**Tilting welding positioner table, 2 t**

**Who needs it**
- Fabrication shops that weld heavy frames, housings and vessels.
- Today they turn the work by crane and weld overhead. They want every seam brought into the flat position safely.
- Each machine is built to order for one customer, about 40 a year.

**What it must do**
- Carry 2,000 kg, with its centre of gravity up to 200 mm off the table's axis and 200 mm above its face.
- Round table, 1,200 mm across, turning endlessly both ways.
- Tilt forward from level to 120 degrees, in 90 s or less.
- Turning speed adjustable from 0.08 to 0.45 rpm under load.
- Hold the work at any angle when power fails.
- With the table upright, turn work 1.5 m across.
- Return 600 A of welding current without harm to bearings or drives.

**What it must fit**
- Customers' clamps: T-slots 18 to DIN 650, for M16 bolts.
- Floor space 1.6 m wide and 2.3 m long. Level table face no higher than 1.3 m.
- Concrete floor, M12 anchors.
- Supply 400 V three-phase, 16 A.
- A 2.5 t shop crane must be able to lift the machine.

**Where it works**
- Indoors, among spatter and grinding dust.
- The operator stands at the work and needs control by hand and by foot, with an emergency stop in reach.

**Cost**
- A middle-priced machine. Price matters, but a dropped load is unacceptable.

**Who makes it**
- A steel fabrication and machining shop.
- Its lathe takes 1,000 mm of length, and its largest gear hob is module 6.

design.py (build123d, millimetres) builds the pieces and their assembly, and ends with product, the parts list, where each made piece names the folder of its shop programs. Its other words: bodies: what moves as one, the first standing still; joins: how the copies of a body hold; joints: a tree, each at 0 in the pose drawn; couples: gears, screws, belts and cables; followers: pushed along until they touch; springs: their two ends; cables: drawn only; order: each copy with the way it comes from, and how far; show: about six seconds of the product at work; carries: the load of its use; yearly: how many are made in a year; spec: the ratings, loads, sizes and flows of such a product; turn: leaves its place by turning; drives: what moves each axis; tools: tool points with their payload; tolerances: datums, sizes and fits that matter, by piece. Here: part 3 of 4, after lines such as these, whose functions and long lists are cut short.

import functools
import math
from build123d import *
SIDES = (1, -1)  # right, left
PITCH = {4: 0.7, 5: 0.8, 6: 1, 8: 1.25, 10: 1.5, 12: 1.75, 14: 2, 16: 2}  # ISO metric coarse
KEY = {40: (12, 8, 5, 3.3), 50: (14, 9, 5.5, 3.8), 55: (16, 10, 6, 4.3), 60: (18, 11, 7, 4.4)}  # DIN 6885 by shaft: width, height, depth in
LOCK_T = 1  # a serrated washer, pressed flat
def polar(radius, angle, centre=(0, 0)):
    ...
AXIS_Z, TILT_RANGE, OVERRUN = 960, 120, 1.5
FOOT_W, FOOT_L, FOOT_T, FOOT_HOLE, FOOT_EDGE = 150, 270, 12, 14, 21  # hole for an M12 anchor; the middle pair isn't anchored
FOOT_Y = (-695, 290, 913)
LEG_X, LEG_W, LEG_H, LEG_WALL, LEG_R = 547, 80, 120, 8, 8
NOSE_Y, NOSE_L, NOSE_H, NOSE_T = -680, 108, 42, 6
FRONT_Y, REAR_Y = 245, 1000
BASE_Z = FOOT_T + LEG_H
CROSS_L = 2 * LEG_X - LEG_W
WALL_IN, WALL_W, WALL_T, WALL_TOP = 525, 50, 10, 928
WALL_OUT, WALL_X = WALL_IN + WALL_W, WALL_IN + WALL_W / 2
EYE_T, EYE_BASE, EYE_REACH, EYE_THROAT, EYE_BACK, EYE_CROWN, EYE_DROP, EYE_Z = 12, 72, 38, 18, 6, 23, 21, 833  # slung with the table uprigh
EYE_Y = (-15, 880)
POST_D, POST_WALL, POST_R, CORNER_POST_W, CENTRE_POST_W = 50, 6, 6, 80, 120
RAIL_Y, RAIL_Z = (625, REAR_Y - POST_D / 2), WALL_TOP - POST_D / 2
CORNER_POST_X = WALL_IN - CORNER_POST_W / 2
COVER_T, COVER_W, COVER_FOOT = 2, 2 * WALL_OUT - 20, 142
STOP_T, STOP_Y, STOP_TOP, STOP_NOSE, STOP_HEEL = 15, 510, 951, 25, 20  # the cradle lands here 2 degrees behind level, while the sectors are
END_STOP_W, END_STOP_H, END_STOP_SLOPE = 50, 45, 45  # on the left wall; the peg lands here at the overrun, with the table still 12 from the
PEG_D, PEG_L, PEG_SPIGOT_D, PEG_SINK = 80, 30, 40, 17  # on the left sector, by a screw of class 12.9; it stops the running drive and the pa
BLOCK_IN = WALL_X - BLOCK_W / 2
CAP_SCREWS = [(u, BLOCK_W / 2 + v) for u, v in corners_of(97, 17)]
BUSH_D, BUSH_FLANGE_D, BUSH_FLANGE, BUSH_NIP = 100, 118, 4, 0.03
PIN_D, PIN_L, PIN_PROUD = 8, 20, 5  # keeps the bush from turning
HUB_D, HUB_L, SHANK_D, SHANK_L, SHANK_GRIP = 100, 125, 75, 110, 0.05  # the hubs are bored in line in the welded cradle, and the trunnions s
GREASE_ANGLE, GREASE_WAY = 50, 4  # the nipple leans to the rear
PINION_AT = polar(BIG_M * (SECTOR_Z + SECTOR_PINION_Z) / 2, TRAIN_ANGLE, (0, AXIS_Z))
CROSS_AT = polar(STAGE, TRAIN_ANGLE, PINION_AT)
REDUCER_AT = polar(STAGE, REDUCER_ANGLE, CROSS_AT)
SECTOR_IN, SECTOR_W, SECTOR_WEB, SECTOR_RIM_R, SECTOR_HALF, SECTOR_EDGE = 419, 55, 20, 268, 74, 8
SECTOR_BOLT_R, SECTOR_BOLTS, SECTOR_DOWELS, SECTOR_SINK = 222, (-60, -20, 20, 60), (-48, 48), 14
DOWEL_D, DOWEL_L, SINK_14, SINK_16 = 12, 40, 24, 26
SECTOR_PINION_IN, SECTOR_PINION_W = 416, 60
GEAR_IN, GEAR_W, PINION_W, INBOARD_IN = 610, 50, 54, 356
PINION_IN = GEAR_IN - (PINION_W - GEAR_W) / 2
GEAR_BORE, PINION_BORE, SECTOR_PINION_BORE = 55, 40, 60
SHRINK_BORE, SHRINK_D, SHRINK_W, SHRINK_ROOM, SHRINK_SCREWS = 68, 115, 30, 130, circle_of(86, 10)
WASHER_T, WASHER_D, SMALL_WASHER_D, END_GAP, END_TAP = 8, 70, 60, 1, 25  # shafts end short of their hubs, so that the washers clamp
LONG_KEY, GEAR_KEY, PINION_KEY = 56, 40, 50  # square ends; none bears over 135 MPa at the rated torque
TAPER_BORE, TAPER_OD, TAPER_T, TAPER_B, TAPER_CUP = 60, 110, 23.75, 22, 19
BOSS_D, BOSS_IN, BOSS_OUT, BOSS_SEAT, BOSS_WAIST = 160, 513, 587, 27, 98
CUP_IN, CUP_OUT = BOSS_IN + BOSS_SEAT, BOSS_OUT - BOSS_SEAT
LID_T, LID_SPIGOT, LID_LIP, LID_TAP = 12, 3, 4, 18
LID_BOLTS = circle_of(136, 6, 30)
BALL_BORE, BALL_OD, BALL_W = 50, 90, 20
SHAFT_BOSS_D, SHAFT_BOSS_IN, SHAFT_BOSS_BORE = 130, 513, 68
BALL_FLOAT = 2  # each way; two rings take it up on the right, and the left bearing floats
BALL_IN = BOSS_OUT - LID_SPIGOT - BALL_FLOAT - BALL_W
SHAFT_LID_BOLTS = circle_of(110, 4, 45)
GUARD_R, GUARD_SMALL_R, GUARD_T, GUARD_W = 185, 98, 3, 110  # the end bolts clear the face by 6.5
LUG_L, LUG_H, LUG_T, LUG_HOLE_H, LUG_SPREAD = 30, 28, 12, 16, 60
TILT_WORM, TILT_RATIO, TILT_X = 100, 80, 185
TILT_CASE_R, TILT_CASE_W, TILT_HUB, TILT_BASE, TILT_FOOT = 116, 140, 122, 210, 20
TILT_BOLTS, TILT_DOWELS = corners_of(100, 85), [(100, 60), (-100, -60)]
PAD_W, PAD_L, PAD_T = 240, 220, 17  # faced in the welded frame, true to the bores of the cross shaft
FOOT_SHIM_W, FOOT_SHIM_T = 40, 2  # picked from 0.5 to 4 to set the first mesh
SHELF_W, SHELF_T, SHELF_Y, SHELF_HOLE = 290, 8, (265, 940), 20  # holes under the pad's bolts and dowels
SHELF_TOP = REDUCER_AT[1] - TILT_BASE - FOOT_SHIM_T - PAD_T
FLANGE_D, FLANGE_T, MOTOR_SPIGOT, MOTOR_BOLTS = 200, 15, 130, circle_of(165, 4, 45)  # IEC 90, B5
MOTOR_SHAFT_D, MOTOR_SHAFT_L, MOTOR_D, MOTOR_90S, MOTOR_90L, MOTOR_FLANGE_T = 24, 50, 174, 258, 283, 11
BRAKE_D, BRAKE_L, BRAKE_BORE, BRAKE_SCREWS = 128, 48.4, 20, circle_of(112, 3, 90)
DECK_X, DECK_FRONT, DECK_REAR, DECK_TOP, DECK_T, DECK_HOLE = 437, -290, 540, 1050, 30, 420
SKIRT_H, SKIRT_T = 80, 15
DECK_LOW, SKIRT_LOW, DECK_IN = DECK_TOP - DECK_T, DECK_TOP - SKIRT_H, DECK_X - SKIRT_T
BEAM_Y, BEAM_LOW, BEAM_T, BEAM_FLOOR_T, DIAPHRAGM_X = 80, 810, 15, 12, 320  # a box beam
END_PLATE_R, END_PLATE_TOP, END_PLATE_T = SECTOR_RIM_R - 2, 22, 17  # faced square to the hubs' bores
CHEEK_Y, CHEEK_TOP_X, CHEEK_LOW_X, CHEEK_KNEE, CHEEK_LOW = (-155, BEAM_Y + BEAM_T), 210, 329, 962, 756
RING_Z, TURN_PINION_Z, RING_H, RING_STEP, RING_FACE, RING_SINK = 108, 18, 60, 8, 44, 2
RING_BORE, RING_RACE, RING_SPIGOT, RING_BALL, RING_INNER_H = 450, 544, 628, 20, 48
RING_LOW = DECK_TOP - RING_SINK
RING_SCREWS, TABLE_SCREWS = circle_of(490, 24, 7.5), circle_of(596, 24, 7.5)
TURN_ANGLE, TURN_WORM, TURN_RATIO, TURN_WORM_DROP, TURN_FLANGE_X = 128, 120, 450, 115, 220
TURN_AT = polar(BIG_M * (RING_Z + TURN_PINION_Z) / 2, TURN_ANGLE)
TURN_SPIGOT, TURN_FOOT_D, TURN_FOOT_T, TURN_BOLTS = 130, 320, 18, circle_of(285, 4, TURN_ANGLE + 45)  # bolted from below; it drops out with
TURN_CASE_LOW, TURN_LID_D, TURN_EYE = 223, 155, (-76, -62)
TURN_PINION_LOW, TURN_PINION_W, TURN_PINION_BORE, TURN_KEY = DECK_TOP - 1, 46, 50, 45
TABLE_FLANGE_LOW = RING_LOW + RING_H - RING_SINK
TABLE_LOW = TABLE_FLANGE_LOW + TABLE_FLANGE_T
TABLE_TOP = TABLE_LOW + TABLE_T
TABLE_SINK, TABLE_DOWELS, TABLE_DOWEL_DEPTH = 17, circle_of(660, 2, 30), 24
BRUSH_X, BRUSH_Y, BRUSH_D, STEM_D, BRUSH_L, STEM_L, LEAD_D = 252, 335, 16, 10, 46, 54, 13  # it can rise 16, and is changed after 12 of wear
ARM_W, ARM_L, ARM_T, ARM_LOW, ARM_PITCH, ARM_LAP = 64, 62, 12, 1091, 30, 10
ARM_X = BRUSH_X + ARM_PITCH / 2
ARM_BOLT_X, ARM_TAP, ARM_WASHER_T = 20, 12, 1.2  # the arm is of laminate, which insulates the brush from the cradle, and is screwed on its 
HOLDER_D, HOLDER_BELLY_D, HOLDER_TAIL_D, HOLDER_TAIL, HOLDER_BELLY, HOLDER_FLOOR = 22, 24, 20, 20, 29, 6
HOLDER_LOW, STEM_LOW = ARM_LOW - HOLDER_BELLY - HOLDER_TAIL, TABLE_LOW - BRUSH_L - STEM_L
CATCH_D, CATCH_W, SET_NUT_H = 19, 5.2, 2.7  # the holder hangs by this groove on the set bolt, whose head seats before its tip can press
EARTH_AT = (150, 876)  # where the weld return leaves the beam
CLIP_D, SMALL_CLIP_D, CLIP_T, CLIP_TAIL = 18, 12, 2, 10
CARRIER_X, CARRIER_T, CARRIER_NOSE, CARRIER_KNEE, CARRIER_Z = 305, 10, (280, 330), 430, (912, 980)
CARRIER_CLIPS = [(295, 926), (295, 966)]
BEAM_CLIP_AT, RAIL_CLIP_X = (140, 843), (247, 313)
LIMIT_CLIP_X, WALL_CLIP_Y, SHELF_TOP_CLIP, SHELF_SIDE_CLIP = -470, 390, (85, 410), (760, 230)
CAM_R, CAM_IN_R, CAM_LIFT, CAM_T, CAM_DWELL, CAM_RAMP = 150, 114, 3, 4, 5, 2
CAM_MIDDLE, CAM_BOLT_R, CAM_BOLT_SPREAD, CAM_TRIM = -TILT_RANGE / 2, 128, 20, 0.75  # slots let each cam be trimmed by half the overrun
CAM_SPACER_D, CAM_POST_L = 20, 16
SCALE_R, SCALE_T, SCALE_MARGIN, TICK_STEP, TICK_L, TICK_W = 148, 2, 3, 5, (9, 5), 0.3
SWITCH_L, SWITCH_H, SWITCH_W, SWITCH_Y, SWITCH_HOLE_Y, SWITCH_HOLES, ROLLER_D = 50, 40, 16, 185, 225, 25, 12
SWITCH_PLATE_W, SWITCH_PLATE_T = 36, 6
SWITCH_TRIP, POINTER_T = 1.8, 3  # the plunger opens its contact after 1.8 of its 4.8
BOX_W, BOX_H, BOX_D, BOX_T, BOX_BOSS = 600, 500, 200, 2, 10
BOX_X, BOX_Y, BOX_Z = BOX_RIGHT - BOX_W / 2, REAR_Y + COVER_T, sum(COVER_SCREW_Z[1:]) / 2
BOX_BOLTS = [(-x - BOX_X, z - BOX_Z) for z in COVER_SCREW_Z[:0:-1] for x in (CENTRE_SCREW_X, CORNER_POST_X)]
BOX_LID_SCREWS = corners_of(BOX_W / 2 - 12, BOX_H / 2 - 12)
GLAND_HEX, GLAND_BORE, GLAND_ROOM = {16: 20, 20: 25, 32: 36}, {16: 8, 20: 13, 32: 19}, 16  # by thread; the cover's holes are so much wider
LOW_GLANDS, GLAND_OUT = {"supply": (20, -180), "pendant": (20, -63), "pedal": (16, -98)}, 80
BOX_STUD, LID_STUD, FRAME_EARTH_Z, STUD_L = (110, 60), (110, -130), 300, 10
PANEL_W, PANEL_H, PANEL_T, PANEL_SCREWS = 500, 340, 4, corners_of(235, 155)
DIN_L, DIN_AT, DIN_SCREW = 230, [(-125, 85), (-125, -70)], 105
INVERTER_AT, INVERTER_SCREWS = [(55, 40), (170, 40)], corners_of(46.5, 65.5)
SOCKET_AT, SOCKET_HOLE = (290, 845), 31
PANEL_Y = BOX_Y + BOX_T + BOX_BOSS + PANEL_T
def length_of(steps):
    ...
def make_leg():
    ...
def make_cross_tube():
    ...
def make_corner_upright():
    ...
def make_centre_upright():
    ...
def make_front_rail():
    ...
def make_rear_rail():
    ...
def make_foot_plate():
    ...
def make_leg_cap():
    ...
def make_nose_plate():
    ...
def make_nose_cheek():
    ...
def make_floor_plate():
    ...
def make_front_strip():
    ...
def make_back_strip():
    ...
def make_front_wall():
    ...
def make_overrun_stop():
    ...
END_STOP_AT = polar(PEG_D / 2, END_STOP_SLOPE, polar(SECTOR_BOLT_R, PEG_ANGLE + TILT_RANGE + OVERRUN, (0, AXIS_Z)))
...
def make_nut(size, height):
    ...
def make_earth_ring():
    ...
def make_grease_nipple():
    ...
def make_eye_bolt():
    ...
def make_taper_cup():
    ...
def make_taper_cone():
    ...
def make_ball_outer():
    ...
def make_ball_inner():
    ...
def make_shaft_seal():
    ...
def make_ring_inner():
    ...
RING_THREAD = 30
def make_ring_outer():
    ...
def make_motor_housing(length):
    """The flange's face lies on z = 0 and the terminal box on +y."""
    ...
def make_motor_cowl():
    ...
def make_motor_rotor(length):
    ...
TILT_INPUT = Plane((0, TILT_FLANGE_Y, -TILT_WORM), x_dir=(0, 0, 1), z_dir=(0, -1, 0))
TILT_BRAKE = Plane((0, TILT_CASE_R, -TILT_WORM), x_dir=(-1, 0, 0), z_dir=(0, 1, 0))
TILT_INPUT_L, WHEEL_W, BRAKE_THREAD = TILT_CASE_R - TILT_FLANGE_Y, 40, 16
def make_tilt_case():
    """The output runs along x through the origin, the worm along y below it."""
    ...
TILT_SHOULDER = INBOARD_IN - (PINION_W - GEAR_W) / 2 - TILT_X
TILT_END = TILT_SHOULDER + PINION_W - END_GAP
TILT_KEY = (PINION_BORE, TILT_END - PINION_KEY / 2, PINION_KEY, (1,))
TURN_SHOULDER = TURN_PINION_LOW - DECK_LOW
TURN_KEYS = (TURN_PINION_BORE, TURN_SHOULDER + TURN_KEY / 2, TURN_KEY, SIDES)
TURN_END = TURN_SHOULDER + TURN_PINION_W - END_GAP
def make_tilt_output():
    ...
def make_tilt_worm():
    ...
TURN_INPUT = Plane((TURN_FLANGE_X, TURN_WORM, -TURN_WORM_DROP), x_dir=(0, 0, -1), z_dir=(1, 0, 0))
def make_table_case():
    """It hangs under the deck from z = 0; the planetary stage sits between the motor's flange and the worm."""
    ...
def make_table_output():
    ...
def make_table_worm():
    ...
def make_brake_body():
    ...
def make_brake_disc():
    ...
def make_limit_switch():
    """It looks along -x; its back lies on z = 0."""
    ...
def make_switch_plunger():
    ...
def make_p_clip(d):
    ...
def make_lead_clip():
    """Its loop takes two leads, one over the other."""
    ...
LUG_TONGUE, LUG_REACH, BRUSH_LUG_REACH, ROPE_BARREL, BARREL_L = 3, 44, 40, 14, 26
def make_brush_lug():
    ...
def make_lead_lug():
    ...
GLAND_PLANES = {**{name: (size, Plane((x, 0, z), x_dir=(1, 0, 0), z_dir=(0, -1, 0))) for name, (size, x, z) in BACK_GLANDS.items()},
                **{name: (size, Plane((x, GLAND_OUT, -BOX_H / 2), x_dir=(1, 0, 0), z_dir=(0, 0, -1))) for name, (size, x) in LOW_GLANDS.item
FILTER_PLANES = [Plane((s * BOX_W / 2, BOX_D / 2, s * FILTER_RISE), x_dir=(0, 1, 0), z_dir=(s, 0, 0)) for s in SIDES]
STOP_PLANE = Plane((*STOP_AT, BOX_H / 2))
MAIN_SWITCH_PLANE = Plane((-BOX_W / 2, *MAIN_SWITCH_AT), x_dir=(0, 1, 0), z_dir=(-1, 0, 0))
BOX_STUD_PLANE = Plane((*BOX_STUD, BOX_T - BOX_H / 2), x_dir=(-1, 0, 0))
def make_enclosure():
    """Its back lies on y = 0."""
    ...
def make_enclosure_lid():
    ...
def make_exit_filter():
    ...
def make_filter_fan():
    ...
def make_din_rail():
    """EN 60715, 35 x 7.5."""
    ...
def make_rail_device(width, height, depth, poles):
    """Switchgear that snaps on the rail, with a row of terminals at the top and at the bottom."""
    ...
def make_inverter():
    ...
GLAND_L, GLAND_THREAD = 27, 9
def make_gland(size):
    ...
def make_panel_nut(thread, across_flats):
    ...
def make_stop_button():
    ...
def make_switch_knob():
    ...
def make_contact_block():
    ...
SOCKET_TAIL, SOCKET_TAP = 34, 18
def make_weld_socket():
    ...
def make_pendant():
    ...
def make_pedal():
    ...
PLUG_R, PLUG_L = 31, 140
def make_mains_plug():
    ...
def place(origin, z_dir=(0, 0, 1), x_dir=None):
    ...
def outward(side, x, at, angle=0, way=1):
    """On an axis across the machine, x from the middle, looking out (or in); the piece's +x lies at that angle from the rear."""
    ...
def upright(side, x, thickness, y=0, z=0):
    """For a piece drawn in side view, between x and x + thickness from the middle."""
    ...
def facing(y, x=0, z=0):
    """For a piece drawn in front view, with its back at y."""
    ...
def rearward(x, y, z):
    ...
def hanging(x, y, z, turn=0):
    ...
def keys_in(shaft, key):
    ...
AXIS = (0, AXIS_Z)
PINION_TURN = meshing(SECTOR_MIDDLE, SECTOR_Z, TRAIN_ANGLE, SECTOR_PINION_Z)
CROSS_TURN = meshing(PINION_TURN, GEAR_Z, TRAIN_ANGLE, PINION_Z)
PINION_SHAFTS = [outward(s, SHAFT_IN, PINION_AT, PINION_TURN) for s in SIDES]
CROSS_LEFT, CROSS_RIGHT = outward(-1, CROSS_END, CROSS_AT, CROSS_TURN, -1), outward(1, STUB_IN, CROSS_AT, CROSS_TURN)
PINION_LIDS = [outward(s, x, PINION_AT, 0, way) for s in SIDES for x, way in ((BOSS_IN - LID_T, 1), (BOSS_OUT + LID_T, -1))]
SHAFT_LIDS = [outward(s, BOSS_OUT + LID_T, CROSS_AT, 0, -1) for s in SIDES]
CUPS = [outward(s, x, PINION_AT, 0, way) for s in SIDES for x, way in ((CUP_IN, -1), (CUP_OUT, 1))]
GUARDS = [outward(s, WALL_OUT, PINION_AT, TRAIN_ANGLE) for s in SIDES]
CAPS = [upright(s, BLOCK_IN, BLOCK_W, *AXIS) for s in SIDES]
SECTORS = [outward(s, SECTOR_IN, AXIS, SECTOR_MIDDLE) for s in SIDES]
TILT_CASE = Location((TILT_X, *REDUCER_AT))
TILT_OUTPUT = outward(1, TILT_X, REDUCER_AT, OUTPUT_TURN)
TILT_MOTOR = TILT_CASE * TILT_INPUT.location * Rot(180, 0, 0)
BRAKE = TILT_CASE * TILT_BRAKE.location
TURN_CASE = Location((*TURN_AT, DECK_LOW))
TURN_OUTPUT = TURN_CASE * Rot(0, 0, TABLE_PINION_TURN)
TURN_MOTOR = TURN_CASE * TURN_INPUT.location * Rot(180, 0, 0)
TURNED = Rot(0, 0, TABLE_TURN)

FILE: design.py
ARMS = [Location((ARM_X, -s * BRUSH_Y, ARM_LOW), (0, 0, 90 - 90 * s)) for s in SIDES]
SET_SEATS = [at * hole.location for at in ARMS for hole in ARM_SCREWS]
BRUSHES = [(BRUSH_X, -s * BRUSH_Y) for s in SIDES]
BRUSH_LUGS = [hanging(*at, STEM_LOW, 180) for at in BRUSHES]
STOP_PEG = SECTORS[1] * Pos(*PEG_SEAT, SECTOR_W - PEG[0][1])
CAM_X = [SECTOR_IN + SECTOR_W + CAM_POST_L + k * SWITCH_W for k in range(2)]
SWITCH_X = [CAM_X[0] - (SWITCH_W - CAM_T) / 2 + k * SWITCH_W for k in range(3)]
CAMS = [outward(-1, CAM_X[0] + CAM_T, AXIS, CAM_MIDDLE, -1), outward(-1, CAM_X[1], AXIS, CAM_MIDDLE)]
SCALE = CAMS[1] * Pos(0, 0, CAM_T)
CAM_POSTS = [SECTORS[1] * Pos(*at, SECTOR_W) for at in CAM_TAPS]
END_WASHERS = [outward(s, x, PINION_AT, 0, way) for s in SIDES for x, way in ((SECTOR_PINION_IN, -1), (GEAR_IN + GEAR_W, 1))]
SMALL_WASHERS = [*[outward(s, PINION_IN + PINION_W, CROSS_AT) for s in SIDES], TILT_OUTPUT * Pos(0, 0, TILT_END + END_GAP), TURN_OUTPUT * Pos(0, 0, TURN_END + END_GAP)]
SHELF = facing(SHELF_Y[1], TILT_X)
# on rail, beam and cable arm: for the table motor's conduit, and for the weld leads
CLIPS, LEAD_CLIPS = ([hanging(x, RAIL_Y[0], WALL_TOP - POST_D, turn), place((beam[0], BEAM_Y, beam[1]), (0, 1, 0), (0, 0, 1)), place((CARRIER_X, *carrier), (-1, 0, 0), (0, 0, -1))]
                     for x, turn, beam, carrier in zip(RAIL_CLIP_X, (180, 0), (BEAM_CLIP_AT, EARTH_AT), CARRIER_CLIPS))
SMALL_CLIPS = [place((-WALL_X, WALL_CLIP_Y, WALL_TOP), x_dir=(-1, 0, 0)), hanging(LIMIT_CLIP_X, RAIL_Y[0], WALL_TOP - POST_D), *[SHELF * plane.location for plane in SHELF_TAPS]]
LEAD_LUGS = [facing(BOX_Y - SOCKET_TAIL - k * LUG_TONGUE, *SOCKET_AT) * Rot(0, 0, 180 * k) for k in range(2)]
# the faces under bolts that turn, shake or carry current; each has a lock washer
END_SEATS = [at * Pos(0, 0, WASHER_T) for at in END_WASHERS + SMALL_WASHERS]
FOOT_SEATS = [TILT_CASE * Pos(x, y, TILT_FOOT - TILT_BASE) for x, y in TILT_BOLTS]
REDUCER_SEATS = [hanging(*at, DECK_LOW - TURN_FOOT_T) for at in TURN_BOLTS_AT]
MOTOR_SEATS = [at * Pos(x, y, -MOTOR_FLANGE_T) * Rot(180, 0, 0) for at in (TILT_MOTOR, TURN_MOTOR) for x, y in MOTOR_BOLTS]
LUG_SEAT = LEAD_LUGS[1] * Pos(0, 0, LUG_TONGUE)
LOCKED = Pos(0, 0, LOCK_T)
BOX = Location((BOX_X, BOX_Y, BOX_Z))
BOX_LID = facing(BOX_Y + BOX_D + BOX_T, BOX_X, BOX_Z)
GLANDS = {size: [BOX * plane.location for thread, plane in GLAND_PLANES.values() if thread == size] for size in GLAND_HEX}
STOP, MAIN_SWITCH = BOX * STOP_PLANE.location, BOX * MAIN_SWITCH_PLANE.location
EARTH_RINGS = [BOX * BOX_STUD_PLANE.location, BOX_LID * Location((*LID_STUD, BOX_T), (0, 0, -90)), place((0, REAR_Y - POST_D, FRAME_EARTH_Z), (0, -1, 0), (-1, 0, 0))]
WELD_SOCKET = rearward(SOCKET_AT[0], BOX_Y, SOCKET_AT[1])
BEHIND = Pos(0, 0, -BOX_T) * Rot(180, 0, 0)  # the other face of a panel
UPPER, LOWER = (z for _, z in DIN_AT)
# switchgear: width, height, depth and poles, then where it stands on the mounting plate
PHASE_RELAY, FUSES, LINE_CONTACTOR = (22.5, 90, 80, 3, -225, UPPER), (53, 80, 75, 3, -185, UPPER), (45, 78, 85, 4, -133, UPPER)
BREAKERS, BRAKE_CONTACTOR = [(45, 90, 80, 3, x, UPPER) for x in (-85, -37)], (*LINE_CONTACTOR[:4], -138, LOWER)
SUPPLY, RELAY, TERMINALS, EARTH_BAR = (40, 90, 100, 3, -215, LOWER), (22.5, 90, 100, 3, -178, LOWER), (62, 70, 65, 12, -80, LOWER), (37, 60, 60, 6, -29, LOWER)
PENDANT_Z, PEDAL_X, PLUG_X = 500, -120, -545


def in_box(x, z, depth=0):
    """On the mounting plate, or so far before it."""
    return rearward(BOX_X + x, PANEL_Y + depth, BOX_Z + z)


if __name__ == "__main__":
    leg, leg_cap, foot, cross_tube, nose_plate, nose_cheek = make_leg(), make_leg_cap(), make_foot_plate(), make_cross_tube(), make_nose_plate(), make_nose_cheek()
    inner_plate, outer_plate, front_strip, back_strip, eye = make_inner_plate(), make_outer_plate(), make_front_strip(), make_back_strip(), make_lifting_eye()
    block, cap, bush, pinion_boss, shaft_boss = make_bearing_block(), make_bearing_cap(), make_trunnion_bush(), make_pinion_boss(), make_shaft_boss()
    pinion_cover, shaft_cover, corner_upright = make_pinion_cover(), make_shaft_cover(), make_corner_upright()
    band, face, lug = make_guard_band(), make_guard_face(), make_guard_lug()
    pinion_shaft, sector_pinion, spur_pinion = make_pinion_shaft(), make_sector_pinion(), make_spur_pinion()
    cone_spacer, seal_sleeve, pinion_spacer, washer, small_washer = make_cone_spacer(), make_seal_sleeve(), make_pinion_spacer(), make_end_washer(), make_small_end_washer()
    cup, cone, ball_outer, ball_inner, seal = make_taper_cup(), make_taper_cone(), make_ball_outer(), make_ball_inner(), make_shaft_seal()
    side_skirt, diaphragm, end_plate, cheek, trunnion, sector = make_side_skirt(), make_diaphragm(), make_end_plate(), make_cheek(), make_trunnion(), make_sector()
    post, arm, holder, brush, spring = make_brush_post(), make_brush_arm(), make_brush_holder(), make_brush(), make_brush_spring()
    hub, gusset, timing_gear, shrink_disc, foot_shim, inverter = make_trunnion_hub(), make_gusset(), make_timing_gear(), make_shrink_disc(), make_foot_shim(), make_inverter()
    brush_lug, brush_washer, cam_post, cam_bolt, foot_bolt = make_brush_lug(), make_lock_washer(6), make_cam_post(), make_button_screw(50), make_bolt(12, 40)
    cam, cam_spacer, switch, plunger, cowl = make_limit_cam(), make_cam_spacer(), make_limit_switch(), make_switch_plunger(), make_motor_cowl()
    long_key, gear_key, pinion_key, table_key = make_key(SECTOR_PINION_BORE, LONG_KEY), make_key(GEAR_BORE, GEAR_KEY), make_key(PINION_BORE, PINION_KEY), make_key(TURN_PINION_BORE, TURN_KEY)
    button, cover_bolt, end_bolt, long_bolt, motor_bolt = make_button_screw(), make_bolt(8, 25), make_bolt(12, 30), make_bolt(12, 35), make_bolt(10, 25)
    short_bolt, lock_washer, small_lock_washer = make_bolt(6, 12), make_lock_washer(12), make_lock_washer(10)
    set_bolt, set_nut, arm_screw, arm_washer, lead_clip = make_bolt(5, 10), make_nut(5, SET_NUT_H), make_cap_screw(5, 20), make_spring_washer(), make_lead_clip()
    cap_screw, sector_screw, ring_screw, table_screw = make_cap_screw(12, 50), make_cap_screw(14, 25), make_cap_screw(16, 70), make_cap_screw(16, 80)
    brake_screw, switch_screw, panel_screw, sealing_washer = make_cap_screw(6, 60), make_cap_screw(5, 40), make_cap_screw(4, 8), make_sealing_washer()
    dowel, small_dowel, bush_pin, nipple, lead_lug = make_dowel(DOWEL_D, DOWEL_L), make_dowel(PIN_D, 36), make_dowel(PIN_D, PIN_L), make_grease_nipple(), make_lead_lug()
    overrun_stop, shim, locating_ring, clip, small_clip = make_overrun_stop(), make_thrust_shim(), make_locating_ring(), make_p_clip(CLIP_D), make_p_clip(SMALL_CLIP_D)
    din_rail, breaker, contactor, earth_ring, earth_nut = make_din_rail(), make_rail_device(*BREAKERS[0][:4]), make_rail_device(*LINE_CONTACTOR[:4]), make_earth_ring(), make_nut(6, 5.2)
    glands, gland_nuts = {size: make_gland(size) for size in GLANDS}, {size: make_panel_nut(size, GLAND_HEX[size] + 2) for size in GLANDS}
    assembly = Compound(children=[
        *[Location((s * LEG_X, y, 0), (0, 0, 180 * (y > FOOT_Y[1]))) * foot for s in SIDES for y in FOOT_Y],  # Foot plate
        *[rearward(s * LEG_X, NOSE_Y, FOOT_T + LEG_H / 2) * leg for s in SIDES],  # Leg
        *[rearward(s * LEG_X, REAR_Y, FOOT_T + LEG_H / 2) * leg_cap for s in SIDES],  # Leg cap
        *[upright(s, x, LEG_WALL) * nose_cheek for s in SIDES for x in (LEG_X - LEG_W / 2, LEG_X + LEG_W / 2 - LEG_WALL)],  # Nose cheek
        *[upright(s, LEG_X - LEG_W / 2, LEG_W) * nose_plate for s in SIDES],  # Nose plate
        *[upright(1, -CROSS_L / 2, CROSS_L, y, FOOT_T + LEG_H / 2) * cross_tube for y in (FRONT_Y + WALL_T + LEG_W / 2, REAR_Y - LEG_W / 2)],  # Cross tube
        Location((0, 0, BASE_Z)) * make_floor_plate(),  # Floor plate-1
        *[upright(s, WALL_IN, WALL_T) * inner_plate for s in SIDES],  # Inner plate
        *[upright(s, WALL_OUT - WALL_T, WALL_T) * outer_plate for s in SIDES],  # Outer plate
        *[upright(s, WALL_IN, WALL_W) * front_strip for s in SIDES],  # Front strip

        *[upright(s, WALL_IN, WALL_W) * back_strip for s in SIDES],  # Back strip
        *[outward(s, BOSS_IN, PINION_AT) * pinion_boss for s in SIDES],  # Pinion boss
        *[outward(s, SHAFT_BOSS_IN, CROSS_AT) * shaft_boss for s in SIDES],  # Shaft boss
        *[at * Rot(0, 0, 180) * block for at in CAPS],  # Bearing block
        *[place((s * WALL_OUT, y + s * EYE_T / 2, EYE_Z), (0, -s, 0), (s, 0, 0)) * eye for s in SIDES for y in EYE_Y],  # Lifting eye
        *[at * hole.location * Pos(0, 0, -GUARD_T - LUG_T) * lug for at in GUARDS for hole in GUARD_SCREWS],  # Guard lug
        place((END_STOP_H / 2 - WALL_IN, *END_STOP_AT), (0, *polar(1, END_STOP_SLOPE)), (0, *polar(1, END_STOP_SLOPE - 90))) * make_end_stop(),  # End stop-1
        upright(-1, SWITCH_X[0] - SWITCH_PLATE_T, SWITCH_PLATE_T) * make_switch_plate(),  # Switch plate-1
        upright(1, -WALL_IN, 2 * WALL_IN) * make_front_wall(),  # Front wall-1
        *[Location((s * CORNER_POST_X, RAIL_Y[1], BASE_Z)) * corner_upright for s in SIDES],  # Corner upright
        Location((0, RAIL_Y[1], BASE_Z)) * make_centre_upright(),  # Centre upright-1
        upright(1, -WALL_IN, 2 * WALL_IN, RAIL_Y[0], RAIL_Z) * make_front_rail(),  # Front rail-1
        upright(1, -WALL_IN, 2 * WALL_IN, RAIL_Y[1], RAIL_Z) * make_rear_rail(),  # Rear rail-1
        *[upright(s, DECK_IN, STOP_T) * overrun_stop for s in SIDES],  # Overrun stop
        upright(1, CARRIER_X, CARRIER_T) * make_cable_arm(),  # Cable arm-1
        SHELF * make_reducer_shelf(),  # Reducer shelf-1
        Location((TILT_X, REDUCER_AT[0], SHELF_TOP)) * make_reducer_pad(),  # Reducer pad-1
        *[outward(s, BLOCK_IN - BUSH_FLANGE, AXIS, GREASE_ANGLE) * bush for s in SIDES],  # Trunnion bush
        *[at * Rot(0, 0, 180) * PIN_PLANE.offset(PIN_PROUD - PIN_L).location * bush_pin for at in CAPS],  # Bush pin
        *[at * plane.offset(-PIN_L / 2).location * bush_pin for at in CAPS for plane in SPLIT_PLANES],  # Cap dowel
        *[outward(s, COLLAR_OUT, AXIS) * shim for s in SIDES],  # Thrust shim
        *[at * cap for at in CAPS],  # Bearing cap
        *[at * place((x, CAP_SEAT, z), (0, 1, 0)) * cap_screw for at in CAPS for x, z in CAP_SCREWS],  # Cap screw
        *[at * GREASE_PLANE.location * nipple for at in CAPS],  # Grease nipple
        *[at * pinion_shaft for at in PINION_SHAFTS],  # Pinion shaft
        *[at * cup for at in CUPS],  # Taper cup
        *[at * cone for at in CUPS],  # Taper cone
        *[outward(s, CUP_IN - TAPER_T + TAPER_B, PINION_AT) * cone_spacer for s in SIDES],  # Cone spacer
        *[outward(s, CUP_OUT + TAPER_T, PINION_AT) * seal_sleeve for s in SIDES],  # Seal sleeve
        *[at * pinion_cover for at in PINION_LIDS],  # Pinion cover
        *[at * Pos(0, 0, LID_LIP) * seal for at in PINION_LIDS],  # Shaft seal
        *[at * Pos(*hole) * Rot(180, 0, 0) * cover_bolt for at in PINION_LIDS for hole in LID_BOLTS],  # Cover bolt
        *[key * long_key for at in PINION_SHAFTS for key in keys_in(at, PINION_SHAFT_KEYS[0])],  # Long key
        *[outward(s, SECTOR_PINION_IN, PINION_AT, PINION_TURN) * sector_pinion for s in SIDES],  # Sector pinion
        *[outward(s, GEAR_IN, PINION_AT, PINION_TURN) * timing_gear for s in SIDES],  # Timing gear
        *[outward(s, GEAR_IN + GEAR_W - SHRINK_W, PINION_AT) * shrink_disc for s in SIDES],  # Shrink disc
        *[at * washer for at in END_WASHERS],  # End washer
        *[at * small_washer for at in SMALL_WASHERS],  # Small end washer
        *[at * lock_washer for at in END_SEATS + FOOT_SEATS + REDUCER_SEATS],  # Lock washer
        *[at * small_lock_washer for at in (*MOTOR_SEATS, LUG_SEAT)],  # Small lock washer
        *[at * LOCKED * end_bolt for at in END_SEATS],  # End bolt
        CROSS_LEFT * make_cross_shaft(),  # Cross shaft-1
        CROSS_RIGHT * make_cross_shaft_end(),  # Cross shaft end-1
        *[key * gear_key for key in keys_in(CROSS_RIGHT, CROSS_STUB_KEYS[0])],  # Gear key
        outward(1, INBOARD_IN, CROSS_AT, CROSS_TURN) * make_spur_gear(),  # Spur gear-1
        outward(1, INBOARD_IN + GEAR_W, CROSS_AT) * make_gear_sleeve(),  # Gear sleeve-1
        *[outward(s, BALL_IN, CROSS_AT) * ball_outer for s in SIDES],  # Ball bearing outer
        *[outward(s, BALL_IN, CROSS_AT) * ball_inner for s in SIDES],  # Ball bearing inner
        *[outward(1, x, CROSS_AT) * locating_ring for x in (BALL_IN - BALL_FLOAT, BALL_IN + BALL_W)],  # Locating ring
        *[at * shaft_cover for at in SHAFT_LIDS],  # Shaft cover
        *[at * Pos(*hole) * Rot(180, 0, 0) * cover_bolt for at in SHAFT_LIDS for hole in SHAFT_LID_BOLTS],  # Cover bolt
        *[outward(s, BALL_IN + BALL_W, CROSS_AT) * pinion_spacer for s in SIDES],  # Pinion spacer
        *[key * pinion_key for at, k in ((CROSS_RIGHT, CROSS_STUB_KEYS[1]), (CROSS_LEFT, CROSS_SHAFT_KEYS[0]), (TILT_OUTPUT, TILT_KEY)) for key in keys_in(at, k)],  # Pinion key
        *[outward(s, PINION_IN, CROSS_AT, CROSS_TURN) * spur_pinion for s in SIDES],  # Spur pinion
        TILT_OUTPUT * Pos(0, 0, TILT_SHOULDER) * spur_pinion,  # Spur pinion-3
        *[at * band for at in GUARDS],  # Guard band
        *[at * Pos(0, 0, GUARD_W) * face for at in GUARDS],  # Guard face
        *[at * hole.location * button for at in GUARDS for hole in GUARD_SCREWS],  # Guard screw
        TILT_CASE * make_tilt_case(),  # Tilt reducer case-1
        TILT_OUTPUT * make_tilt_output(),  # Tilt reducer output-1
        TILT_CASE * TILT_INPUT.location * make_tilt_worm(),  # Tilt reducer worm-1
        *[TILT_CASE * Location((0, 0, -TILT_BASE - FOOT_SHIM_T), (0, 0, turn)) * foot_shim for turn in (0, 180)],  # Foot shim
        *[at * LOCKED * foot_bolt for at in FOOT_SEATS],  # Foot bolt
        *[TILT_CASE * Pos(x, y, -TILT_BASE - FOOT_SHIM_T - PAD_T) * small_dowel for x, y in TILT_DOWELS],  # Foot dowel
        TILT_MOTOR * make_motor_housing(MOTOR_90L),  # Tilt motor housing-1
        TILT_MOTOR * make_motor_rotor(MOTOR_90L),  # Tilt motor rotor-1
        TILT_MOTOR * Pos(0, 0, -MOTOR_90L) * cowl,  # Tilt motor cowl-1
        *[at * LOCKED * motor_bolt for at in MOTOR_SEATS],  # Motor bolt
        BRAKE * make_brake_body(),  # Brake body-1
        BRAKE * make_brake_disc(),  # Brake disc-1
        *[BRAKE * Pos(x, y, BRAKE_L) * brake_screw for x, y in BRAKE_SCREWS],  # Brake screw
        Location((0, 0, DECK_LOW)) * make_deck_plate(),  # Deck plate-1
        facing(DECK_FRONT + SKIRT_T) * make_front_skirt(),  # Front skirt-1
        facing(DECK_REAR) * make_rear_skirt(),  # Rear skirt-1
        *[upright(s, DECK_IN, SKIRT_T) * side_skirt for s in SIDES],  # Side skirt
        facing(BEAM_T - BEAM_Y) * make_front_web(),  # Front web-1
        facing(BEAM_Y) * make_rear_web(),  # Rear web-1
        Location((0, 0, BEAM_LOW)) * make_beam_floor(),  # Beam floor-1
        *[upright(s, DIAPHRAGM_X, BEAM_T) * diaphragm for s in SIDES],  # Diaphragm
        *[upright(s, DECK_X, END_PLATE_T, *AXIS) * end_plate for s in SIDES],  # End plate
        *[place((0, y - BEAM_T * (s < 0), 0), (0, -s, 0), (s, 0, 0)) * cheek for s in SIDES for y in CHEEK_Y],  # Cheek
        *[Rot(0, 0, turn) * upright(1, -BEAM_T / 2, BEAM_T) * gusset for turn in (0, 180)],  # Gusset
        *[outward(s, DECK_X - HUB_L, AXIS) * hub for s in SIDES],  # Trunnion hub
        *[outward(s, DECK_X - SHANK_L, AXIS) * trunnion for s in SIDES],  # Trunnion
        *[at * sector for at in SECTORS],  # Sector
        *[at * Pos(x, y, SECTOR_W - SECTOR_SINK) * sector_screw for at, holes in zip(SECTORS, (SECTOR_HOLES, SECTOR_HOLES[:-1])) for x, y in holes],  # Sector screw
        STOP_PEG * make_stop_peg(),  # Stop peg-1
        STOP_PEG * Pos(0, 0, length_of(PEG) - PEG_SINK) * make_cap_screw(14, 50),  # Peg screw-1
        *[at * Pos(x, y, SECTOR_W - END_GAP - DOWEL_L) * dowel for at in SECTORS for x, y in SECTOR_PINS],  # Dowel
        Location((0, 0, DECK_TOP), (0, 0, TURN_ANGLE)) * make_shroud(),  # Shroud-1
        Location((*TURN_AT, DECK_TOP), (0, 0, TURN_ANGLE)) * make_pinion_guard(),  # Pinion guard-1
        *[facing(y, ARM_X) * post for y in (DECK_FRONT, ARM_T - DECK_FRONT)],  # Brush post
        *[at * arm for at in ARMS],  # Brush arm
        *[at * Pos(*hole, ARM_T) * arm_washer for at in ARMS for hole in ARM_BOLTS],  # Spring washer
        *[at * Pos(*hole, ARM_T + ARM_WASHER_T) * arm_screw for at in ARMS for hole in ARM_BOLTS],  # Arm screw
        *[Location((*at, HOLDER_LOW)) * holder for at in BRUSHES],  # Brush holder
        *[Location((*at, HOLDER_LOW + HOLDER_FLOOR)) * spring for at in BRUSHES],  # Brush spring
        *[Location((*at, STEM_LOW)) * brush for at in BRUSHES],  # Brush
        *[at * brush_lug for at in BRUSH_LUGS],  # Brush lug
        *[at * Pos(0, 0, LUG_TONGUE) * brush_washer for at in BRUSH_LUGS],  # Brush washer
        *[at * Pos(0, 0, LUG_TONGUE) * LOCKED * short_bolt for at in BRUSH_LUGS],  # Brush bolt
        *[at * Pos(0, 0, SET_NUT_H) * set_bolt for at in SET_SEATS],  # Set bolt
        *[at * set_nut for at in SET_SEATS],  # Set nut
        *[at * lead_lug for at in LEAD_LUGS],  # Lead lug
        LUG_SEAT * LOCKED * make_bolt(10, 20),  # Earth bolt-1
        TURN_CASE * make_table_case(),  # Table reducer case-1
        TURN_OUTPUT * make_table_output(),  # Table reducer output-1
        TURN_CASE * TURN_INPUT.location * make_table_worm(),  # Table reducer worm-1
        TURN_CASE * hanging(*TURN_EYE, -TURN_CASE_LOW) * make_eye_bolt(),  # Eye bolt-1
        *[at * LOCKED * long_bolt for at in REDUCER_SEATS],  # Reducer bolt
        TURN_MOTOR * make_motor_housing(MOTOR_90S),  # Table motor housing-1
        TURN_MOTOR * make_motor_rotor(MOTOR_90S),  # Table motor rotor-1
        TURN_MOTOR * Pos(0, 0, -MOTOR_90S) * cowl,  # Table motor cowl-1
        *[key * table_key for key in keys_in(TURN_OUTPUT, TURN_KEYS)],  # Table key
        TURN_OUTPUT * Pos(0, 0, TURN_SHOULDER) * make_table_pinion(),  # Table pinion-1
        Location((0, 0, RING_LOW)) * make_ring_inner(),  # Slewing ring inner-1
        TURNED * Location((0, 0, RING_LOW)) * make_ring_outer(),  # Slewing ring outer-1
        *[Location((*at, RING_LOW + RING_INNER_H)) * ring_screw for at in RING_SCREWS],  # Ring screw
        TURNED * Location((0, 0, TABLE_FLANGE_LOW)) * make_table_flange(),  # Table flange-1
        *[TURNED * Location((*at, TABLE_LOW - 18)) * dowel for at in TABLE_DOWELS],  # Dowel
        TURNED * Location((0, 0, TABLE_LOW)) * make_table(),  # Table-1
        *[TURNED * Location((*at, TABLE_TOP - TABLE_SINK)) * table_screw for at in TABLE_SCREWS],  # Table screw
        *[at * cam_post for at in CAM_POSTS],  # Cam post
        *[at * cam for at in CAMS],  # Limit cam
        *[at * Pos(0, 0, CAM_POST_L + CAM_T) * cam_spacer for at in CAM_POSTS],  # Cam spacer
        SCALE * make_angle_scale(),  # Angle scale-1
        *[SCALE * Pos(*at, SCALE_T) * cam_bolt for at in CAM_BOLTS],  # Cam bolt
        *[outward(-1, x, AXIS) * switch for x in SWITCH_X[:2]],  # Limit switch
        *[outward(-1, x + SWITCH_W / 2, (y, AXIS_Z)) * plunger for x, y in zip(SWITCH_X, (CAM_R + SWITCH_TRIP, CAM_R))],  # Switch plunger
        outward(-1, SWITCH_X[2], AXIS) * make_pointer(),  # Pointer-1
        *[outward(-1, SWITCH_X[2] + POINTER_T, at) * switch_screw for at in SWITCH_SCREWS],  # Switch screw
        *[at * clip for at in CLIPS],  # Cable clip
        *[at * lead_clip for at in LEAD_CLIPS],  # Lead clip
        *[at * small_clip for at in SMALL_CLIPS],  # Small clip
        *[at * Pos(0, 0, CLIP_T) * button for at in CLIPS + LEAD_CLIPS + SMALL_CLIPS],  # Clip screw
        facing(BOX_Y) * make_rear_cover(),  # Rear cover-1
        *[rearward(x, BOX_Y, z) * button for x, z in REAR_SCREWS],  # Rear screw
        facing(BOX_Y + COVER_T) * make_hatch(),  # Hatch-1
        *[rearward(x, BOX_Y + COVER_T, z) * button for x, z in HATCH_SCREWS],  # Hatch screw
        Location((0, 0, WALL_TOP)) * make_top_cover(),  # Top cover-1
        *[Location((*at, WALL_TOP + COVER_T)) * button for at in TOP_SCREWS],  # Top screw
        WELD_SOCKET * make_weld_socket(),  # Weld socket-1
        WELD_SOCKET * BEHIND * make_panel_nut(30, 38),  # Weld socket nut-1
        BOX * make_enclosure(),  # Enclosure-1
        *[rearward(BOX_X + x, BOX_Y + BOX_T, BOX_Z + z) * sealing_washer for x, z in BOX_BOLTS],  # Sealing washer
        *[rearward(BOX_X + x, BOX_Y + BOX_T + SEALING_T, BOX_Z + z) * short_bolt for x, z in BOX_BOLTS],  # Cabinet bolt
        BOX * FILTER_PLANES[0].location * make_exit_filter(),  # Exit filter-1
        BOX * FILTER_PLANES[1].location * make_filter_fan(),  # Filter fan-1
        facing(PANEL_Y, BOX_X, BOX_Z) * make_mounting_plate(),  # Mounting plate-1
        *[in_box(*at) * button for at in PANEL_SCREWS],  # Plate screw
        *[in_box(*at) * din_rail for at in DIN_AT],  # DIN rail
        *[in_box(*at, 1 if at in DIN_SCREWS else 4) * panel_screw for at in PANEL_TAPS],  # Panel screw
        in_box(*PHASE_RELAY[4:]) * make_rail_device(*PHASE_RELAY[:4]),  # Phase relay-1
        in_box(*FUSES[4:]) * make_rail_device(*FUSES[:4]),  # Fuse holder-1
        *[in_box(*device[4:]) * breaker for device in BREAKERS],  # Motor breaker
        *[in_box(*device[4:]) * contactor for device in (LINE_CONTACTOR, BRAKE_CONTACTOR)],  # Contactor
        in_box(*SUPPLY[4:]) * make_rail_device(*SUPPLY[:4]),  # Power supply-1
        in_box(*RELAY[4:]) * make_rail_device(*RELAY[:4]),  # Safety relay-1
        in_box(*TERMINALS[4:]) * make_rail_device(*TERMINALS[:4]),  # Terminal strip-1
        in_box(*EARTH_BAR[4:]) * make_rail_device(*EARTH_BAR[:4]),  # Earth terminals-1
        *[in_box(*at) * inverter for at in INVERTER_AT],  # Inverter
        *[at * earth_ring for at in EARTH_RINGS],  # Earth ring
        *[at * Pos(0, 0, RING_LUG_T) * earth_nut for at in EARTH_RINGS[:2]],  # Earth nut
        EARTH_RINGS[2] * Pos(0, 0, RING_LUG_T) * button,  # Earth screw-1
        *[at * glands[16] for at in GLANDS[16]],  # Small gland
        *[at * BEHIND * gland_nuts[16] for at in GLANDS[16]],  # Small gland nut
        *[at * glands[20] for at in GLANDS[20]],  # Gland
        *[at * BEHIND * gland_nuts[20] for at in GLANDS[20]],  # Gland nut
        GLANDS[32][0] * glands[32],  # Large gland-1
        GLANDS[32][0] * BEHIND * gland_nuts[32],  # Large gland nut-1
        STOP * make_stop_button(),  # Stop button-1
        STOP * BEHIND * make_contact_block(),  # Stop contacts-1
        MAIN_SWITCH * make_switch_knob(),  # Main switch knob-1
        MAIN_SWITCH * BEHIND * make_contact_block(),  # Main switch contacts-1
        BOX_LID * make_enclosure_lid(),  # Enclosure lid-1
        *[rearward(BOX_X + x, BOX_Y + BOX_D + BOX_T, BOX_Z + z) * button for x, z in BOX_LID_SCREWS],  # Lid screw
        place((BOX_X + BOX_W / 2, BOX_Y + GLAND_OUT, PENDANT_Z), (1, 0, 0)) * make_pendant(),  # Pendant-1
        Location((PEDAL_X, BOX_Y + GLAND_OUT, 0), (0, 0, 90)) * make_pedal(),  # Pedal-1
        place((PLUG_X, BOX_Y + GLAND_OUT, PLUG_R), (-1, 0, 0)) * make_mains_plug(),  # Mains plug-1
    ])


# ---------------------------------------------------------------- the product

def every(name, last, first=1):
    return [f"{name}-{n}" for n in range(first, last + 1)]


def share(name, each, n, start=0):
    """The n-th set of so many copies."""
    return every(name, start + each * n, start + each * (n - 1) + 1)


def made(material, finish, *names):
    return {name: {"folder": name.lower().replace(" ", "_"), "material": material, "finish": finish} for name in names}


def bought(what, material, finish, grams, threads=()):
    return {"bought": what, "material": material, "finish": finish, "grams": grams, **({"threads": list(threads)} if threads else {})}


def threads(size, depth, places, male=False, pitch=None):
    """Threads that run along -z from each place."""
    return [{"male": male, "d": size, "pitch": pitch or PITCH[size], "from": list(at.position), "to": list((at * Pos(0, 0, -depth)).position)} for at in places]


def on_plane(plane, points):
    return [plane.location * Pos(*point) for point in points]


BLUE, PRIMER, DARK, BRIGHT, ZINC = "#0084dc paint", "#6e2f3c paint", "blackened steel", "steel", "zinc steel"
GREY, BLACK = "light grey plastic", "black plastic"
S235, S355, C45, ALLOY, RACE = "mild steel S235", "structural steel S355", "steel C45", "alloy steel 42CrMo4", "bearing steel 100Cr6"
TAPER, BALL = "taper roller bearing 30212, 60 x 110 x 23.75", "ball bearing 6210-2RS, 50 x 90 x 20"
SLEWING = "four-point ball slewing ring bearing 450 x 660 x 60, outside teeth m6 z108, sealed and greased"
TILT_BOX = f"worm gearbox, 100 centres, {TILT_RATIO}:1, 520 N m, IEC 90 B5 input, second input shaft, self-locking, oil-filled"
TURN_BOX = f"planetary and worm gearbox, 120 centres, {TURN_RATIO}:1, 850 N m, IEC 90 B5 input, self-locking, oil-filled and sealed for any position"
TILT_DRIVE, TURN_DRIVE = (f"three-phase flange motor, frame {frame}, {kw} kW 400 V, 1420 rpm" for frame, kw in (("90L", 1.5), ("90S", 1.1)))
SPRING_BRAKE, LIMIT_SWITCH = "spring-applied brake 16 N m, 24 V, bore 20, 128 x 48.4", "limit switch with roller plunger, 1 NC, 24 V 3 A, IP67"
STOP_UNIT, SWITCH_UNIT = "mushroom emergency stop with two break contacts, 24 V", "main switch, 3-pole, 400 V 16 A, with a lockable knob"
WELD_PLUG = "welding cable panel socket 70-95, 600 A"

GLAND_KINDS = {"Small gland": (16, "4.5 to 10", 6), "Gland": (20, "7 to 13", 9), "Large gland": (32, "11 to 21", 25)}
HERE = [Location()]

PIECES = {
    **made(S235, BLUE, "Foot plate", "Leg", "Leg cap", "Nose cheek", "Nose plate", "Cross tube", "Outer plate", "Front strip", "Back strip", "Lifting eye",
           "Guard lug", "Switch plate", "Front wall", "Front rail", "Rear rail", "Guard band", "Guard face", "Rear cover", "Hatch", "Top cover", "Cable arm",
           "Front skirt", "Rear skirt", "Side skirt", "Front web", "Rear web", "Beam floor", "Diaphragm", "End plate", "Cheek", "Gusset", "Shroud",
           "Pinion guard", "Brush post", "Pinion cover"),
    **made(S235, PRIMER, "Floor plate", "Inner plate", "Corner upright", "Centre upright", "Reducer shelf", "Reducer pad", "Shaft cover", "Table flange"),
    **made("wear steel 450 HB", PRIMER, "End washer", "Small end washer"),
    **made(S355, BLUE, "Bearing block", "Bearing cap", "Trunnion", "Pinion boss", "Overrun stop", "Deck plate", "Trunnion hub"),
    **made(S355, PRIMER, "Shaft boss", "End stop"),
    **made(S355, DARK, "Cross shaft", "Cross shaft end", "Gear sleeve"),
    **made(C45, BRIGHT, "Sector", "Cone spacer", "Seal sleeve", "Pinion spacer"),
    **made(C45, BLUE, "Stop peg"),
    **made(ALLOY, BRIGHT, "Pinion shaft", "Sector pinion", "Timing gear", "Spur gear", "Spur pinion", "Table pinion"),
    **made("stainless steel 304", BRIGHT, "Thrust shim", "Locating ring", "Foot shim"),
    **made(S235, ZINC, "Limit cam", "Cam post", "Cam spacer", "Pointer", "Mounting plate"),
    **made("cast iron", "#2b3036 paint", "Table"),
    **made("phosphor bronze", "bronze", "Trunnion bush"),
    **made("G10 laminate", BLUE, "Brush arm"),
    **made("copper", "tin", "Brush"),
    **made("brass C360", "nickel", "Brush holder"),
    **made("spring steel", BRIGHT, "Brush spring"),
    **made("aluminium 6061-T6", "aluminium", "Angle scale"),
    **{name: {"bought": size, "finish": finish} for name, size, finish in (
        ("Cap screw", "ISO4762 M12x50", BLUE), ("Sector screw", "ISO4762 M14x25", DARK), ("Peg screw", "ISO4762 M14x50", DARK), ("Ring screw", "ISO4762 M16x70", DARK),
        ("Table screw", "ISO4762 M16x80", DARK), ("Brake screw", "ISO4762 M6x60", ZINC), ("Switch screw", "ISO4762 M5x40", ZINC),
        ("Panel screw", "ISO4762 M4x8", ZINC), ("Cover bolt", "ISO4017 M8x25", BLUE), ("Cabinet bolt", "ISO4017 M6x12", ZINC), ("Brush bolt", "ISO4017 M6x12", ZINC),
        ("End bolt", "ISO4017 M12x30", ZINC), ("Foot bolt", "ISO4017 M12x40", ZINC), ("Reducer bolt", "ISO4017 M12x35", ZINC),
        ("Cam bolt", "ISO7380 M6x50", ZINC), ("Motor bolt", "ISO4017 M10x25", ZINC), ("Earth bolt", "ISO4017 M10x20", ZINC), ("Arm screw", "ISO4762 M5x20", BLUE),
        ("Set bolt", "ISO4017 M5x10", ZINC), ("Set nut", "ISO4035 M5", ZINC), ("Guard screw", "ISO7380 M6x10", BLUE), ("Earth nut", "ISO4032 M6", ZINC),
        *[(f"{what} screw", "ISO7380 M6x10", ZINC) for what in ("Clip", "Rear", "Hatch", "Top", "Plate", "Lid", "Earth")],
        ("Foot dowel", "ISO2338 8x36", BRIGHT), ("Bush pin", "ISO2338 8x20", BRIGHT),
        ("Cap dowel", "ISO2338 8x20", BRIGHT))},
    **{name: bought(f"parallel key DIN6885 B {KEY[shaft][0]} x {KEY[shaft][1]} x {length}, steel C45", C45, BRIGHT, grams) for name, shaft, length, grams in (
        ("Long key", SECTOR_PINION_BORE, LONG_KEY, 87), ("Gear key", GEAR_BORE, GEAR_KEY, 50), ("Pinion key", PINION_BORE, PINION_KEY, 38), ("Table key", TURN_PINION_BORE, TURN_KEY, 44))},
    "Dowel": bought(f"hardened dowel pin {DOWEL_D} m6 x {DOWEL_L}, steel, ISO 8734", "hardened steel", BRIGHT, 35),
    "Shrink disc": bought("shrink disc clamp 68 x 115 x 30 with ten screws M6, 2500 N m on a shaft of 55", ALLOY, DARK, 1300),
    "Lock washer": bought("serrated safety washer for M12, 13 x 18 x 1", "spring steel", DARK, 1),
    "Small lock washer": bought("serrated safety washer for M10, 10.5 x 16 x 1", "spring steel", DARK, 1),
    "Brush washer": bought("serrated safety washer for M6, 6.4 x 10 x 1", "spring steel", DARK, 0.4),
    "Spring washer": bought("conical spring washer DIN 6796 for M5, 5.3 x 11 x 1.2, pressed flat", "spring steel", BLUE, 0.7),
    "Sealing washer": bought("steel washer with a bonded rubber face, 6.2 x 14 x 2 as tightened", "steel", ZINC, 1.5),
    "Taper cup": bought(TAPER, RACE, "ground steel", 290),
    "Taper cone": bought(TAPER, RACE, "ground steel", 590),
    "Ball bearing outer": bought(BALL, RACE, "ground steel", 230),
    "Ball bearing inner": bought(BALL, RACE, "ground steel", 235),
    "Shaft seal": bought("rotary shaft seal 70 x 90 x 10, type A, nbr", "rubber NBR", "black rubber", 55),
    "Grease nipple": bought("cone lubricating nipple M6", "steel", ZINC, 3, threads(6, 5.5, HERE, True)),
    "Eye bolt": bought("eye bolt M6, 75 kg, steel C15E, zinc-plated", "forged steel C15E", BLUE, 45, threads(6, 13, HERE, True)),
    "Slewing ring inner": bought(SLEWING, ALLOY, DARK, 27000),
    "Slewing ring outer": bought(SLEWING, ALLOY, DARK, 35000, threads(16, RING_THREAD, [Pos(x, y, RING_H) for x, y in TABLE_SCREWS])),
    "Tilt reducer case": bought(TILT_BOX, "cast iron", BLUE, 36000, threads(10, FLANGE_T, on_plane(TILT_INPUT, MOTOR_BOLTS)) + threads(6, BRAKE_THREAD, on_plane(TILT_BRAKE, BRAKE_SCREWS))),
    "Tilt reducer output": bought(TILT_BOX, "steel and bronze", BRIGHT, 10000, threads(12, END_TAP, [Pos(0, 0, TILT_END)])),
    "Tilt reducer worm": bought(TILT_BOX, "hardened steel", BRIGHT, 2800),
    "Table reducer case": bought(TURN_BOX, "cast iron", BLUE, 52000, threads(10, FLANGE_T, on_plane(TURN_INPUT, MOTOR_BOLTS)) + threads(6, 16, [hanging(*TURN_EYE, -TURN_CASE_LOW)])),
    "Table reducer output": bought(TURN_BOX, "steel and bronze", BRIGHT, 14000, threads(12, END_TAP, [Pos(0, 0, TURN_END)])),
    "Table reducer worm": bought(TURN_BOX, "hardened steel", BRIGHT, 3500),
    "Tilt motor housing": bought(TILT_DRIVE, "aluminium, steel and copper", BLUE, 13200),
    "Tilt motor rotor": bought(TILT_DRIVE, "steel", BRIGHT, 1350),
    "Tilt motor cowl": bought(TILT_DRIVE, "steel", BLUE, 450),
    "Table motor housing": bought(TURN_DRIVE, "aluminium, steel and copper", BLUE, 11000),
    "Table motor rotor": bought(TURN_DRIVE, "steel", BRIGHT, 1125),
    "Table motor cowl": bought(TURN_DRIVE, "steel", BLUE, 375),
    "Brake body": bought(SPRING_BRAKE, "steel and copper", ZINC, 2344),
    "Brake disc": bought(SPRING_BRAKE, "steel with friction linings", DARK, 255),
    "Limit switch": bought(LIMIT_SWITCH, "zinc", "dark grey paint", 110),
    "Switch plunger": bought(LIMIT_SWITCH, "stainless steel", BRIGHT, 15),
    "Cable clip": bought("steel conduit clip for 18 mm, one M6 screw", "steel", ZINC, 14),
    "Lead clip": bought("rubber-lined steel cable clip for two cables of 13 mm, one M6 screw", "steel", ZINC, 16),
    "Small clip": bought("steel cable clip for 12 mm, one M6 screw", "steel", ZINC, 10),
    "Brush lug": bought("crimp cable lug 50 mm2, M6, with a shrink sleeve", "copper", "tin", 26),
    "Lead lug": bought("screw-clamp cable lug 50 mm2, M10", "copper", "tin", 36),
    "Earth ring": bought("crimp ring terminal M6", "copper", "tin", 2),
    "Weld socket": bought(WELD_PLUG, "brass in a plastic sleeve", BLACK, 180, threads(30, 16, HERE, True, 1.5) + threads(10, SOCKET_TAP, [hanging(0, 0, -SOCKET_TAIL)])),
    "Weld socket nut": bought(WELD_PLUG, "PA6", BLACK, 5, threads(30, 6, [Pos(0, 0, 6)], pitch=1.5)),
    "Enclosure": bought("steel wall enclosure 600 x 500 x 200 with an earth stud, IP55", "steel", BLUE, 11600,
                        threads(6, 8, [rearward(x, BOX_D, z) for x, z in BOX_LID_SCREWS] + [rearward(x, BOX_T + BOX_BOSS, z) for x, z in PANEL_SCREWS])
                        + threads(6, STUD_L, [BOX_STUD_PLANE.offset(STUD_L).location], True)),
    "Enclosure lid": bought("screw-on lid of the steel enclosure 600 x 500, with its foamed-on seal and earth stud", "steel", BLUE, 4700,
                            threads(6, STUD_L, [Pos(*LID_STUD, BOX_T + STUD_L)], True)),
    "Filter fan": bought("snap-in filter fan 24 V 3 W, 20 m3/h, for a cut-out of 92, IP54", "ABS V0", GREY, 240),
    "Exit filter": bought("snap-in air outlet with a filter mat, for a cut-out of 92, IP54", "ABS V0", GREY, 80),
    "DIN rail": bought(f"DIN rail EN 60715 35 x 7.5, {DIN_L} long", "steel", ZINC, 78),
    "Fuse holder": bought("3-pole fuse holder with three fuses 10 x 38, 500 V 10 A aM", "PA6", GREY, 190),
    "Phase relay": bought("phase sequence and failure relay 400 V, one contact", "PC", GREY, 130),
    "Motor breaker": bought("circuit breaker 3-pole 400 V 6 A, with an auxiliary contact", "PA6", GREY, 280),
    "Power supply": bought("DIN rail power supply 400 V to 24 V 2.5 A, fused", "PC", GREY, 350),
    "Safety relay": bought("emergency stop relay 24 V, two channels, with reset", "PC", "yellow plastic", 190),
    "Contactor": bought("contactor 3-pole 400 V 9 A, coil 24 V, with auxiliary contacts", "PA6", "dark grey plastic", 320),
    "Terminal strip": bought("DIN rail terminal strip, double deck, 24 ways, 2.5 mm2, one terminal with a varistor for 24 V", "PA6", GREY, 190),
    "Earth terminals": bought("six DIN rail earth terminals, 6 mm2, whose feet bond the rail", "PA6", "#9acd32 plastic", 130),
    "Inverter": bought("vector frequency inverter 400 V three-phase, 1.5 kW 4.1 A, with torque limit, brake relay and safe torque off", "PC", "dark grey plastic", 1400),
    "Stop button": bought(STOP_UNIT, "PA6", "red plastic", 35, threads(22, 13, HERE, True, 1)),
    "Stop contacts": bought(STOP_UNIT, "PA6", BLACK, 40, threads(22, 13, [Pos(0, 0, 13)], pitch=1)),
    "Main switch knob": bought(SWITCH_UNIT, "PA6", "red plastic", 30, threads(22, 13, HERE, True, 1)),
    "Main switch contacts": bought(SWITCH_UNIT, "PA6", BLACK, 90, threads(22, 13, [Pos(0, 0, 13)], pitch=1)),
    "Pendant": bought("pendant station 24 V with six buttons, speed dial, emergency stop and a 150 N holding magnet", "ABS with a ferrite magnet", "yellow plastic", 650),
    "Pedal": bought("foot pedal switch, momentary, 24 V", "steel", "black paint", 250),
    "Mains plug": bought("industrial plug IEC 60309, 3P+E, 400 V 16 A", "PA6", "red plastic", 160),
}
for kind, (size, cords, grams) in GLAND_KINDS.items():
    what = f"nylon gland M{size} x 1.5 with its seal and locknut, for cords of {cords}, IP68"
    PIECES[kind] = bought(what, "PA6", GREY, grams, threads(size, GLAND_THREAD, HERE, True, 1.5))
    PIECES[f"{kind} nut"] = bought(what, "PA6", GREY, grams // 4, threads(size, 6, [Pos(0, 0, 6)], pitch=1.5))

HANDS = list(zip((1, 2), SIDES, ("right", "left")))
CRADLE_SHELL = ["Deck plate-1", "Front skirt-1", "Rear skirt-1", "Front web-1", "Rear web-1", "Beam floor-1", "Shroud-1", "Pinion guard-1", *every("Cheek", 4),
                *[copy for name in ("Side skirt", "Diaphragm", "End plate", "Gusset", "Trunnion hub", "Brush post") for copy in every(name, 2)]]
BRUSH_BODIES = ("front brush", "rear brush")
BODIES = {
    "frame": ["Front wall-1"],
    "cradle": [*CRADLE_SHELL, *every("Sector screw", 7), *every("Dowel", 4), "Stop peg-1", "Peg screw-1",
               *[copy for name in ("Trunnion", "Thrust shim", "Sector", "Brush arm", "Brush holder", "Brush spring", "Cam post", "Limit cam", "Cam spacer", "Cam bolt") for copy in every(name, 2)],
               *every("Set bolt", 4), *every("Set nut", 4), *every("Arm screw", 4), *every("Spring washer", 4), "Table reducer case-1", "Eye bolt-1", *every("Reducer bolt", 4),
               "Table motor housing-1", "Table motor cowl-1", *every("Motor bolt", 8, 5), "Slewing ring inner-1", *every("Ring screw", 24),
               "Angle scale-1", "Cable clip-2", "Clip screw-2", "Lead clip-2", "Clip screw-5", *every("Lock washer", 16, 13), *every("Small lock washer", 8, 5)],
    "table": ["Table-1", "Table flange-1", "Slewing ring outer-1", *every("Table screw", 24), *every("Dowel", 6, 5)],
    **{f"{hand} pinion": [*[f"{name}-{n}" for name in ("Pinion shaft", "Sector pinion", "Timing gear", "Shrink disc", "Cone spacer", "Seal sleeve")],
                          *[copy for name in ("Taper cone", "Long key", "End washer", "Lock washer", "End bolt") for copy in share(name, 2, n)]] for n, _, hand in HANDS},
    "cross shaft": ["Cross shaft-1", "Cross shaft end-1", "Spur gear-1", "Gear sleeve-1", *every("Gear key", 2), *every("Lock washer", 6, 5), *every("End bolt", 6, 5),
                    *[copy for name in ("Ball bearing inner", "Pinion spacer", "Pinion key", "Spur pinion", "Small end washer") for copy in every(name, 2)]],
    "tilt output": ["Tilt reducer output-1", "Pinion key-3", "Spur pinion-3", "Small end washer-3", "Lock washer-7", "End bolt-7"],
    "tilt rotor": ["Tilt motor rotor-1", "Tilt reducer worm-1", "Brake disc-1"],
    "table pinion": ["Table reducer output-1", *every("Table key", 2), "Table pinion-1", "Small end washer-4", "Lock washer-8", "End bolt-8"],
    "table rotor": ["Table motor rotor-1", "Table reducer worm-1"],
    **{body: [f"{name}-{n}" for name in ("Brush", "Brush lug", "Brush washer", "Brush bolt")] for n, body in enumerate(BRUSH_BODIES, 1)},
    "level plunger": ["Switch plunger-1"],
    "end plunger": ["Switch plunger-2"],
}
UPPER_GEAR = ["Phase relay-1", "Fuse holder-1", "Contactor-1", *every("Motor breaker", 2)]
LOWER_GEAR = ["Power supply-1", "Safety relay-1", "Contactor-2", "Terminal strip-1", "Earth terminals-1"]
